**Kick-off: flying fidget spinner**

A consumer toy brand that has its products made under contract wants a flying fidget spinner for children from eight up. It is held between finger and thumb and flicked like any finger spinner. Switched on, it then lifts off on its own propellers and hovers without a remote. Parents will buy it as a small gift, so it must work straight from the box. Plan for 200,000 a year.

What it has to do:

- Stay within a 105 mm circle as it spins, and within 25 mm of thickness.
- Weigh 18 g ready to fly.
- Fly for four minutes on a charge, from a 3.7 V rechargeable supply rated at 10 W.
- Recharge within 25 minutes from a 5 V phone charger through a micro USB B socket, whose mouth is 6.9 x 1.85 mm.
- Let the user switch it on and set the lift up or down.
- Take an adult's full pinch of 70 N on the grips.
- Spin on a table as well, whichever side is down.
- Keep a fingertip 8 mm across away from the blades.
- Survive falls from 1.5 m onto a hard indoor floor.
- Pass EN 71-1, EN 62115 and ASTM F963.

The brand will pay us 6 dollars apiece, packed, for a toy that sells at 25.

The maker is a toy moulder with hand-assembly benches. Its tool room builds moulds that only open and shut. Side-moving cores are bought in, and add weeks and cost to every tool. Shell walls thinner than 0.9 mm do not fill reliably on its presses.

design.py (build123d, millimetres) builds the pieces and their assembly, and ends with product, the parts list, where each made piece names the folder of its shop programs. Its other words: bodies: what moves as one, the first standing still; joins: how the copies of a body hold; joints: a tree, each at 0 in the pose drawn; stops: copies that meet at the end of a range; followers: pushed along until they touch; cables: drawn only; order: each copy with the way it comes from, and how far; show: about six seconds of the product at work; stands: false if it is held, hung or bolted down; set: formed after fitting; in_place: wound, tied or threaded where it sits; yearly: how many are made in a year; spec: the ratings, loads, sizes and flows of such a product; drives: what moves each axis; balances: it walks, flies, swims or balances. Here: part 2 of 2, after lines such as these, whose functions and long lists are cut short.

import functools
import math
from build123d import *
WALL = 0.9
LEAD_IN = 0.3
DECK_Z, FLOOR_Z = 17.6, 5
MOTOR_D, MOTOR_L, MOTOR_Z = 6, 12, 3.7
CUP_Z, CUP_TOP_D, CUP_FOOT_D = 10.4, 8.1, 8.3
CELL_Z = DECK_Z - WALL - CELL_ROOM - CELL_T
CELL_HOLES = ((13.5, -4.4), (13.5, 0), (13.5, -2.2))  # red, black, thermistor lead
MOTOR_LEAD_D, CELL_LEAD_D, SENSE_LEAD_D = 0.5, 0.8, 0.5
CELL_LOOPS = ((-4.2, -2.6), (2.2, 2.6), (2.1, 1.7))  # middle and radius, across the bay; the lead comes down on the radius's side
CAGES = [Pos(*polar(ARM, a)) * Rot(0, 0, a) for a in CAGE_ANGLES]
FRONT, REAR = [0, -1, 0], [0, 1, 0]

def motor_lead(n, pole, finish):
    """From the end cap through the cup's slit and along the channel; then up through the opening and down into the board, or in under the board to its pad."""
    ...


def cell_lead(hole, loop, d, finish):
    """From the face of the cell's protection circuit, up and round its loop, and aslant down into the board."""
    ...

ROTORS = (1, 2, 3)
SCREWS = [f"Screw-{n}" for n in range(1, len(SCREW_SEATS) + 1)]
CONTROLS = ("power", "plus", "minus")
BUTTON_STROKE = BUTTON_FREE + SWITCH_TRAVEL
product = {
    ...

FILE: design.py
    "stops": [
        *[{"joint": f"{name} button", "at": 0, "between": [f"Button-{n}", "Rear shell-1"]} for n, name in enumerate(CONTROLS, 1)],
        *[{"joint": f"{name} button", "at": BUTTON_STROKE, "between": [f"Button-{n}", f"Switch stem-{n}"]} for n, name in enumerate(CONTROLS, 1)],
    ],
    # A motor gives 0.5 mN m an ampere: at 0.9 A and 3.1 V it turns its propeller at 40000 rpm and 0.4 mN m, for 7.5 gf inside the grilles.
    # Hovering takes 7.0 gf, or 38600 rpm, 0.85 A and 2.96 V; the controller sets that by PWM from the cell's voltage.
    # Cell, protection, shunt and leads make 0.22 ohm: full duty gives 7.9 gf at half charge (3.8 V open), and hovers down to about 3.5 V open.
    "drives": [{"joint": f"propeller {n}", "by": [f"Motor-{n}", f"Motor shaft-{n}"], "rated": 0.0004, "peak": 0.0006, "speed": 40000 * 6, "brake": False} for n in ROTORS],
    "balances": True,
    "stands": False,
    # Supply: VBAT, the cell, 3.7 V, 2.7 A rated and 3.8 A at the motors' peak (it bears 4.5 A), by the red and black cell leads to BT1; +3V0, regulator U2, 10 mA;
    # VBUS, the USB socket J1, 5 V 0.6 A, to the switching charger U1 only: 0.59 A (3.3C) for 18 minutes, between 0 and 45 C at the cell's own thermistor (white lead, J5).
    # Motors 1 to 3: 0.9 A each, 1.27 A peak, from VBAT by the red lead, back by the blue one to J2, J3, J4 and the low-side MOSFETs Q1, Q2, Q3 (5.7 A).
    # The spin sensor U4 (I2C), the three switches, the blue LED and the shunt R16 in the cell's return are on the board, at the controller U3.
    # U3 ramps the duty up so as to stay under 3.8 A; more than that, the power button, loss of spin, a low cell or charging make it cut all three gates.
    # So does a blocked propeller: for 0.1 s the current stands 15% over that of the free rotors at the same duty and cell voltage, which U3 stores in the hover test.
    "cables": [
        *[motor_lead(n, pole, finish) for pole, finish in enumerate(("#b4321e plastic", "#3c6ea8 plastic")) for n in range(len(CAGES))],
        *[cell_lead(*lead) for lead in zip(CELL_HOLES, CELL_LOOPS, (CELL_LEAD_D, CELL_LEAD_D, SENSE_LEAD_D), ("red plastic", "black plastic", "white plastic"))],
    ],
    # Each bearing and each cap is staked as soon as it is in. No iron enters the shell: all leads are soldered on the bench, on the board's part side,
    # the cell's last, with the pouch loose on its leads beyond the board's other face. Board, motors and cell then go in one after the other, on the slack of their leads.
    # The motors' leads are glued in their channels. The cell waits folded out over the side wall, then slides down the cradle's end wall, which squares it to the fences.
    "order": [
        {"put": ["Rear shell-1"]},
        {"put": ["Bearing outer ring-2", "Bearing inner ring-2"], "from": REAR, "travel": 10},
        {"put": ["Finger cap-2"], "from": REAR, "travel": 10},
        {"put": ["Button-1", "Button-2", "Button-3"], "from": FRONT, "travel": 15},
        {"group": "board", "steps": [
            {"put": ["Board-1"]},
            {"put": ["USB socket-1"], "from": REAR, "travel": 5},
            *[{"put": [f"Switch-{n}", f"Switch stem-{n}"], "from": REAR, "travel": 5} for n in (1, 2, 3)],
        ]},
        {"put": ["@board"], "from": FRONT, "travel": 20},
        *[{"put": [f"Motor-{n}", f"Motor shaft-{n}"], "from": FRONT, "travel": CUP_Z - MOTOR_Z + LEAD_IN} for n in ROTORS],
        {"put": [f"Lead glue-{n}" for n in ROTORS], "in_place": "poured"},
        *[{"put": [copy], "from": FRONT, "travel": 15} for copy in ("Socket tape-1", "Cell pad-1")],
        {"put": ["Cell-1"], "from": FRONT, "travel": DECK_Z - WALL - CELL_Z},
        {"put": [f"Propeller-{n}" for n in ROTORS], "from": FRONT, "travel": 10},
        {"group": "front", "steps": [
            {"put": ["Front shell-1"]},
            {"put": ["Bearing outer ring-1", "Bearing inner ring-1"], "from": FRONT, "travel": 10},
            {"put": ["Finger cap-1"], "from": FRONT, "travel": 10},
        ]},
        {"put": ["@front"], "from": FRONT, "travel": 25},
        {"put": SCREWS, "from": REAR, "travel": 10},
    ],
    "show": [
        {"move": {"power button": BUTTON_STROKE}, "seconds": 0.3},
        {"move": {"power button": 0}, "light": True, "seconds": 0.3},
        {"move": {"plus button": BUTTON_STROKE}, "seconds": 0.3},
        {"move": {"plus button": 0}, "seconds": 0.3},
        {"move": {"body spin": -360, "rear cap": 360}, "seconds": 1.4},
        {"move": {"body spin": -1440, "rear cap": 1440, **{f"propeller {n}": 5400 for n in ROTORS}}, "seconds": 4, "steady": True},
    ],
    "spec": {
        "size": [83.5, 23.1, 76.8], "grams": 18, "volts": 3.7, "watts": 10, "run_hours": 4 / 60, "use": "toy",
        "loads": [{"on": "Finger cap-1", "newtons": 70, "way": REAR}, {"on": "Finger cap-2", "newtons": 70, "way": FRONT}],  # an adult's full pinch
    },
}
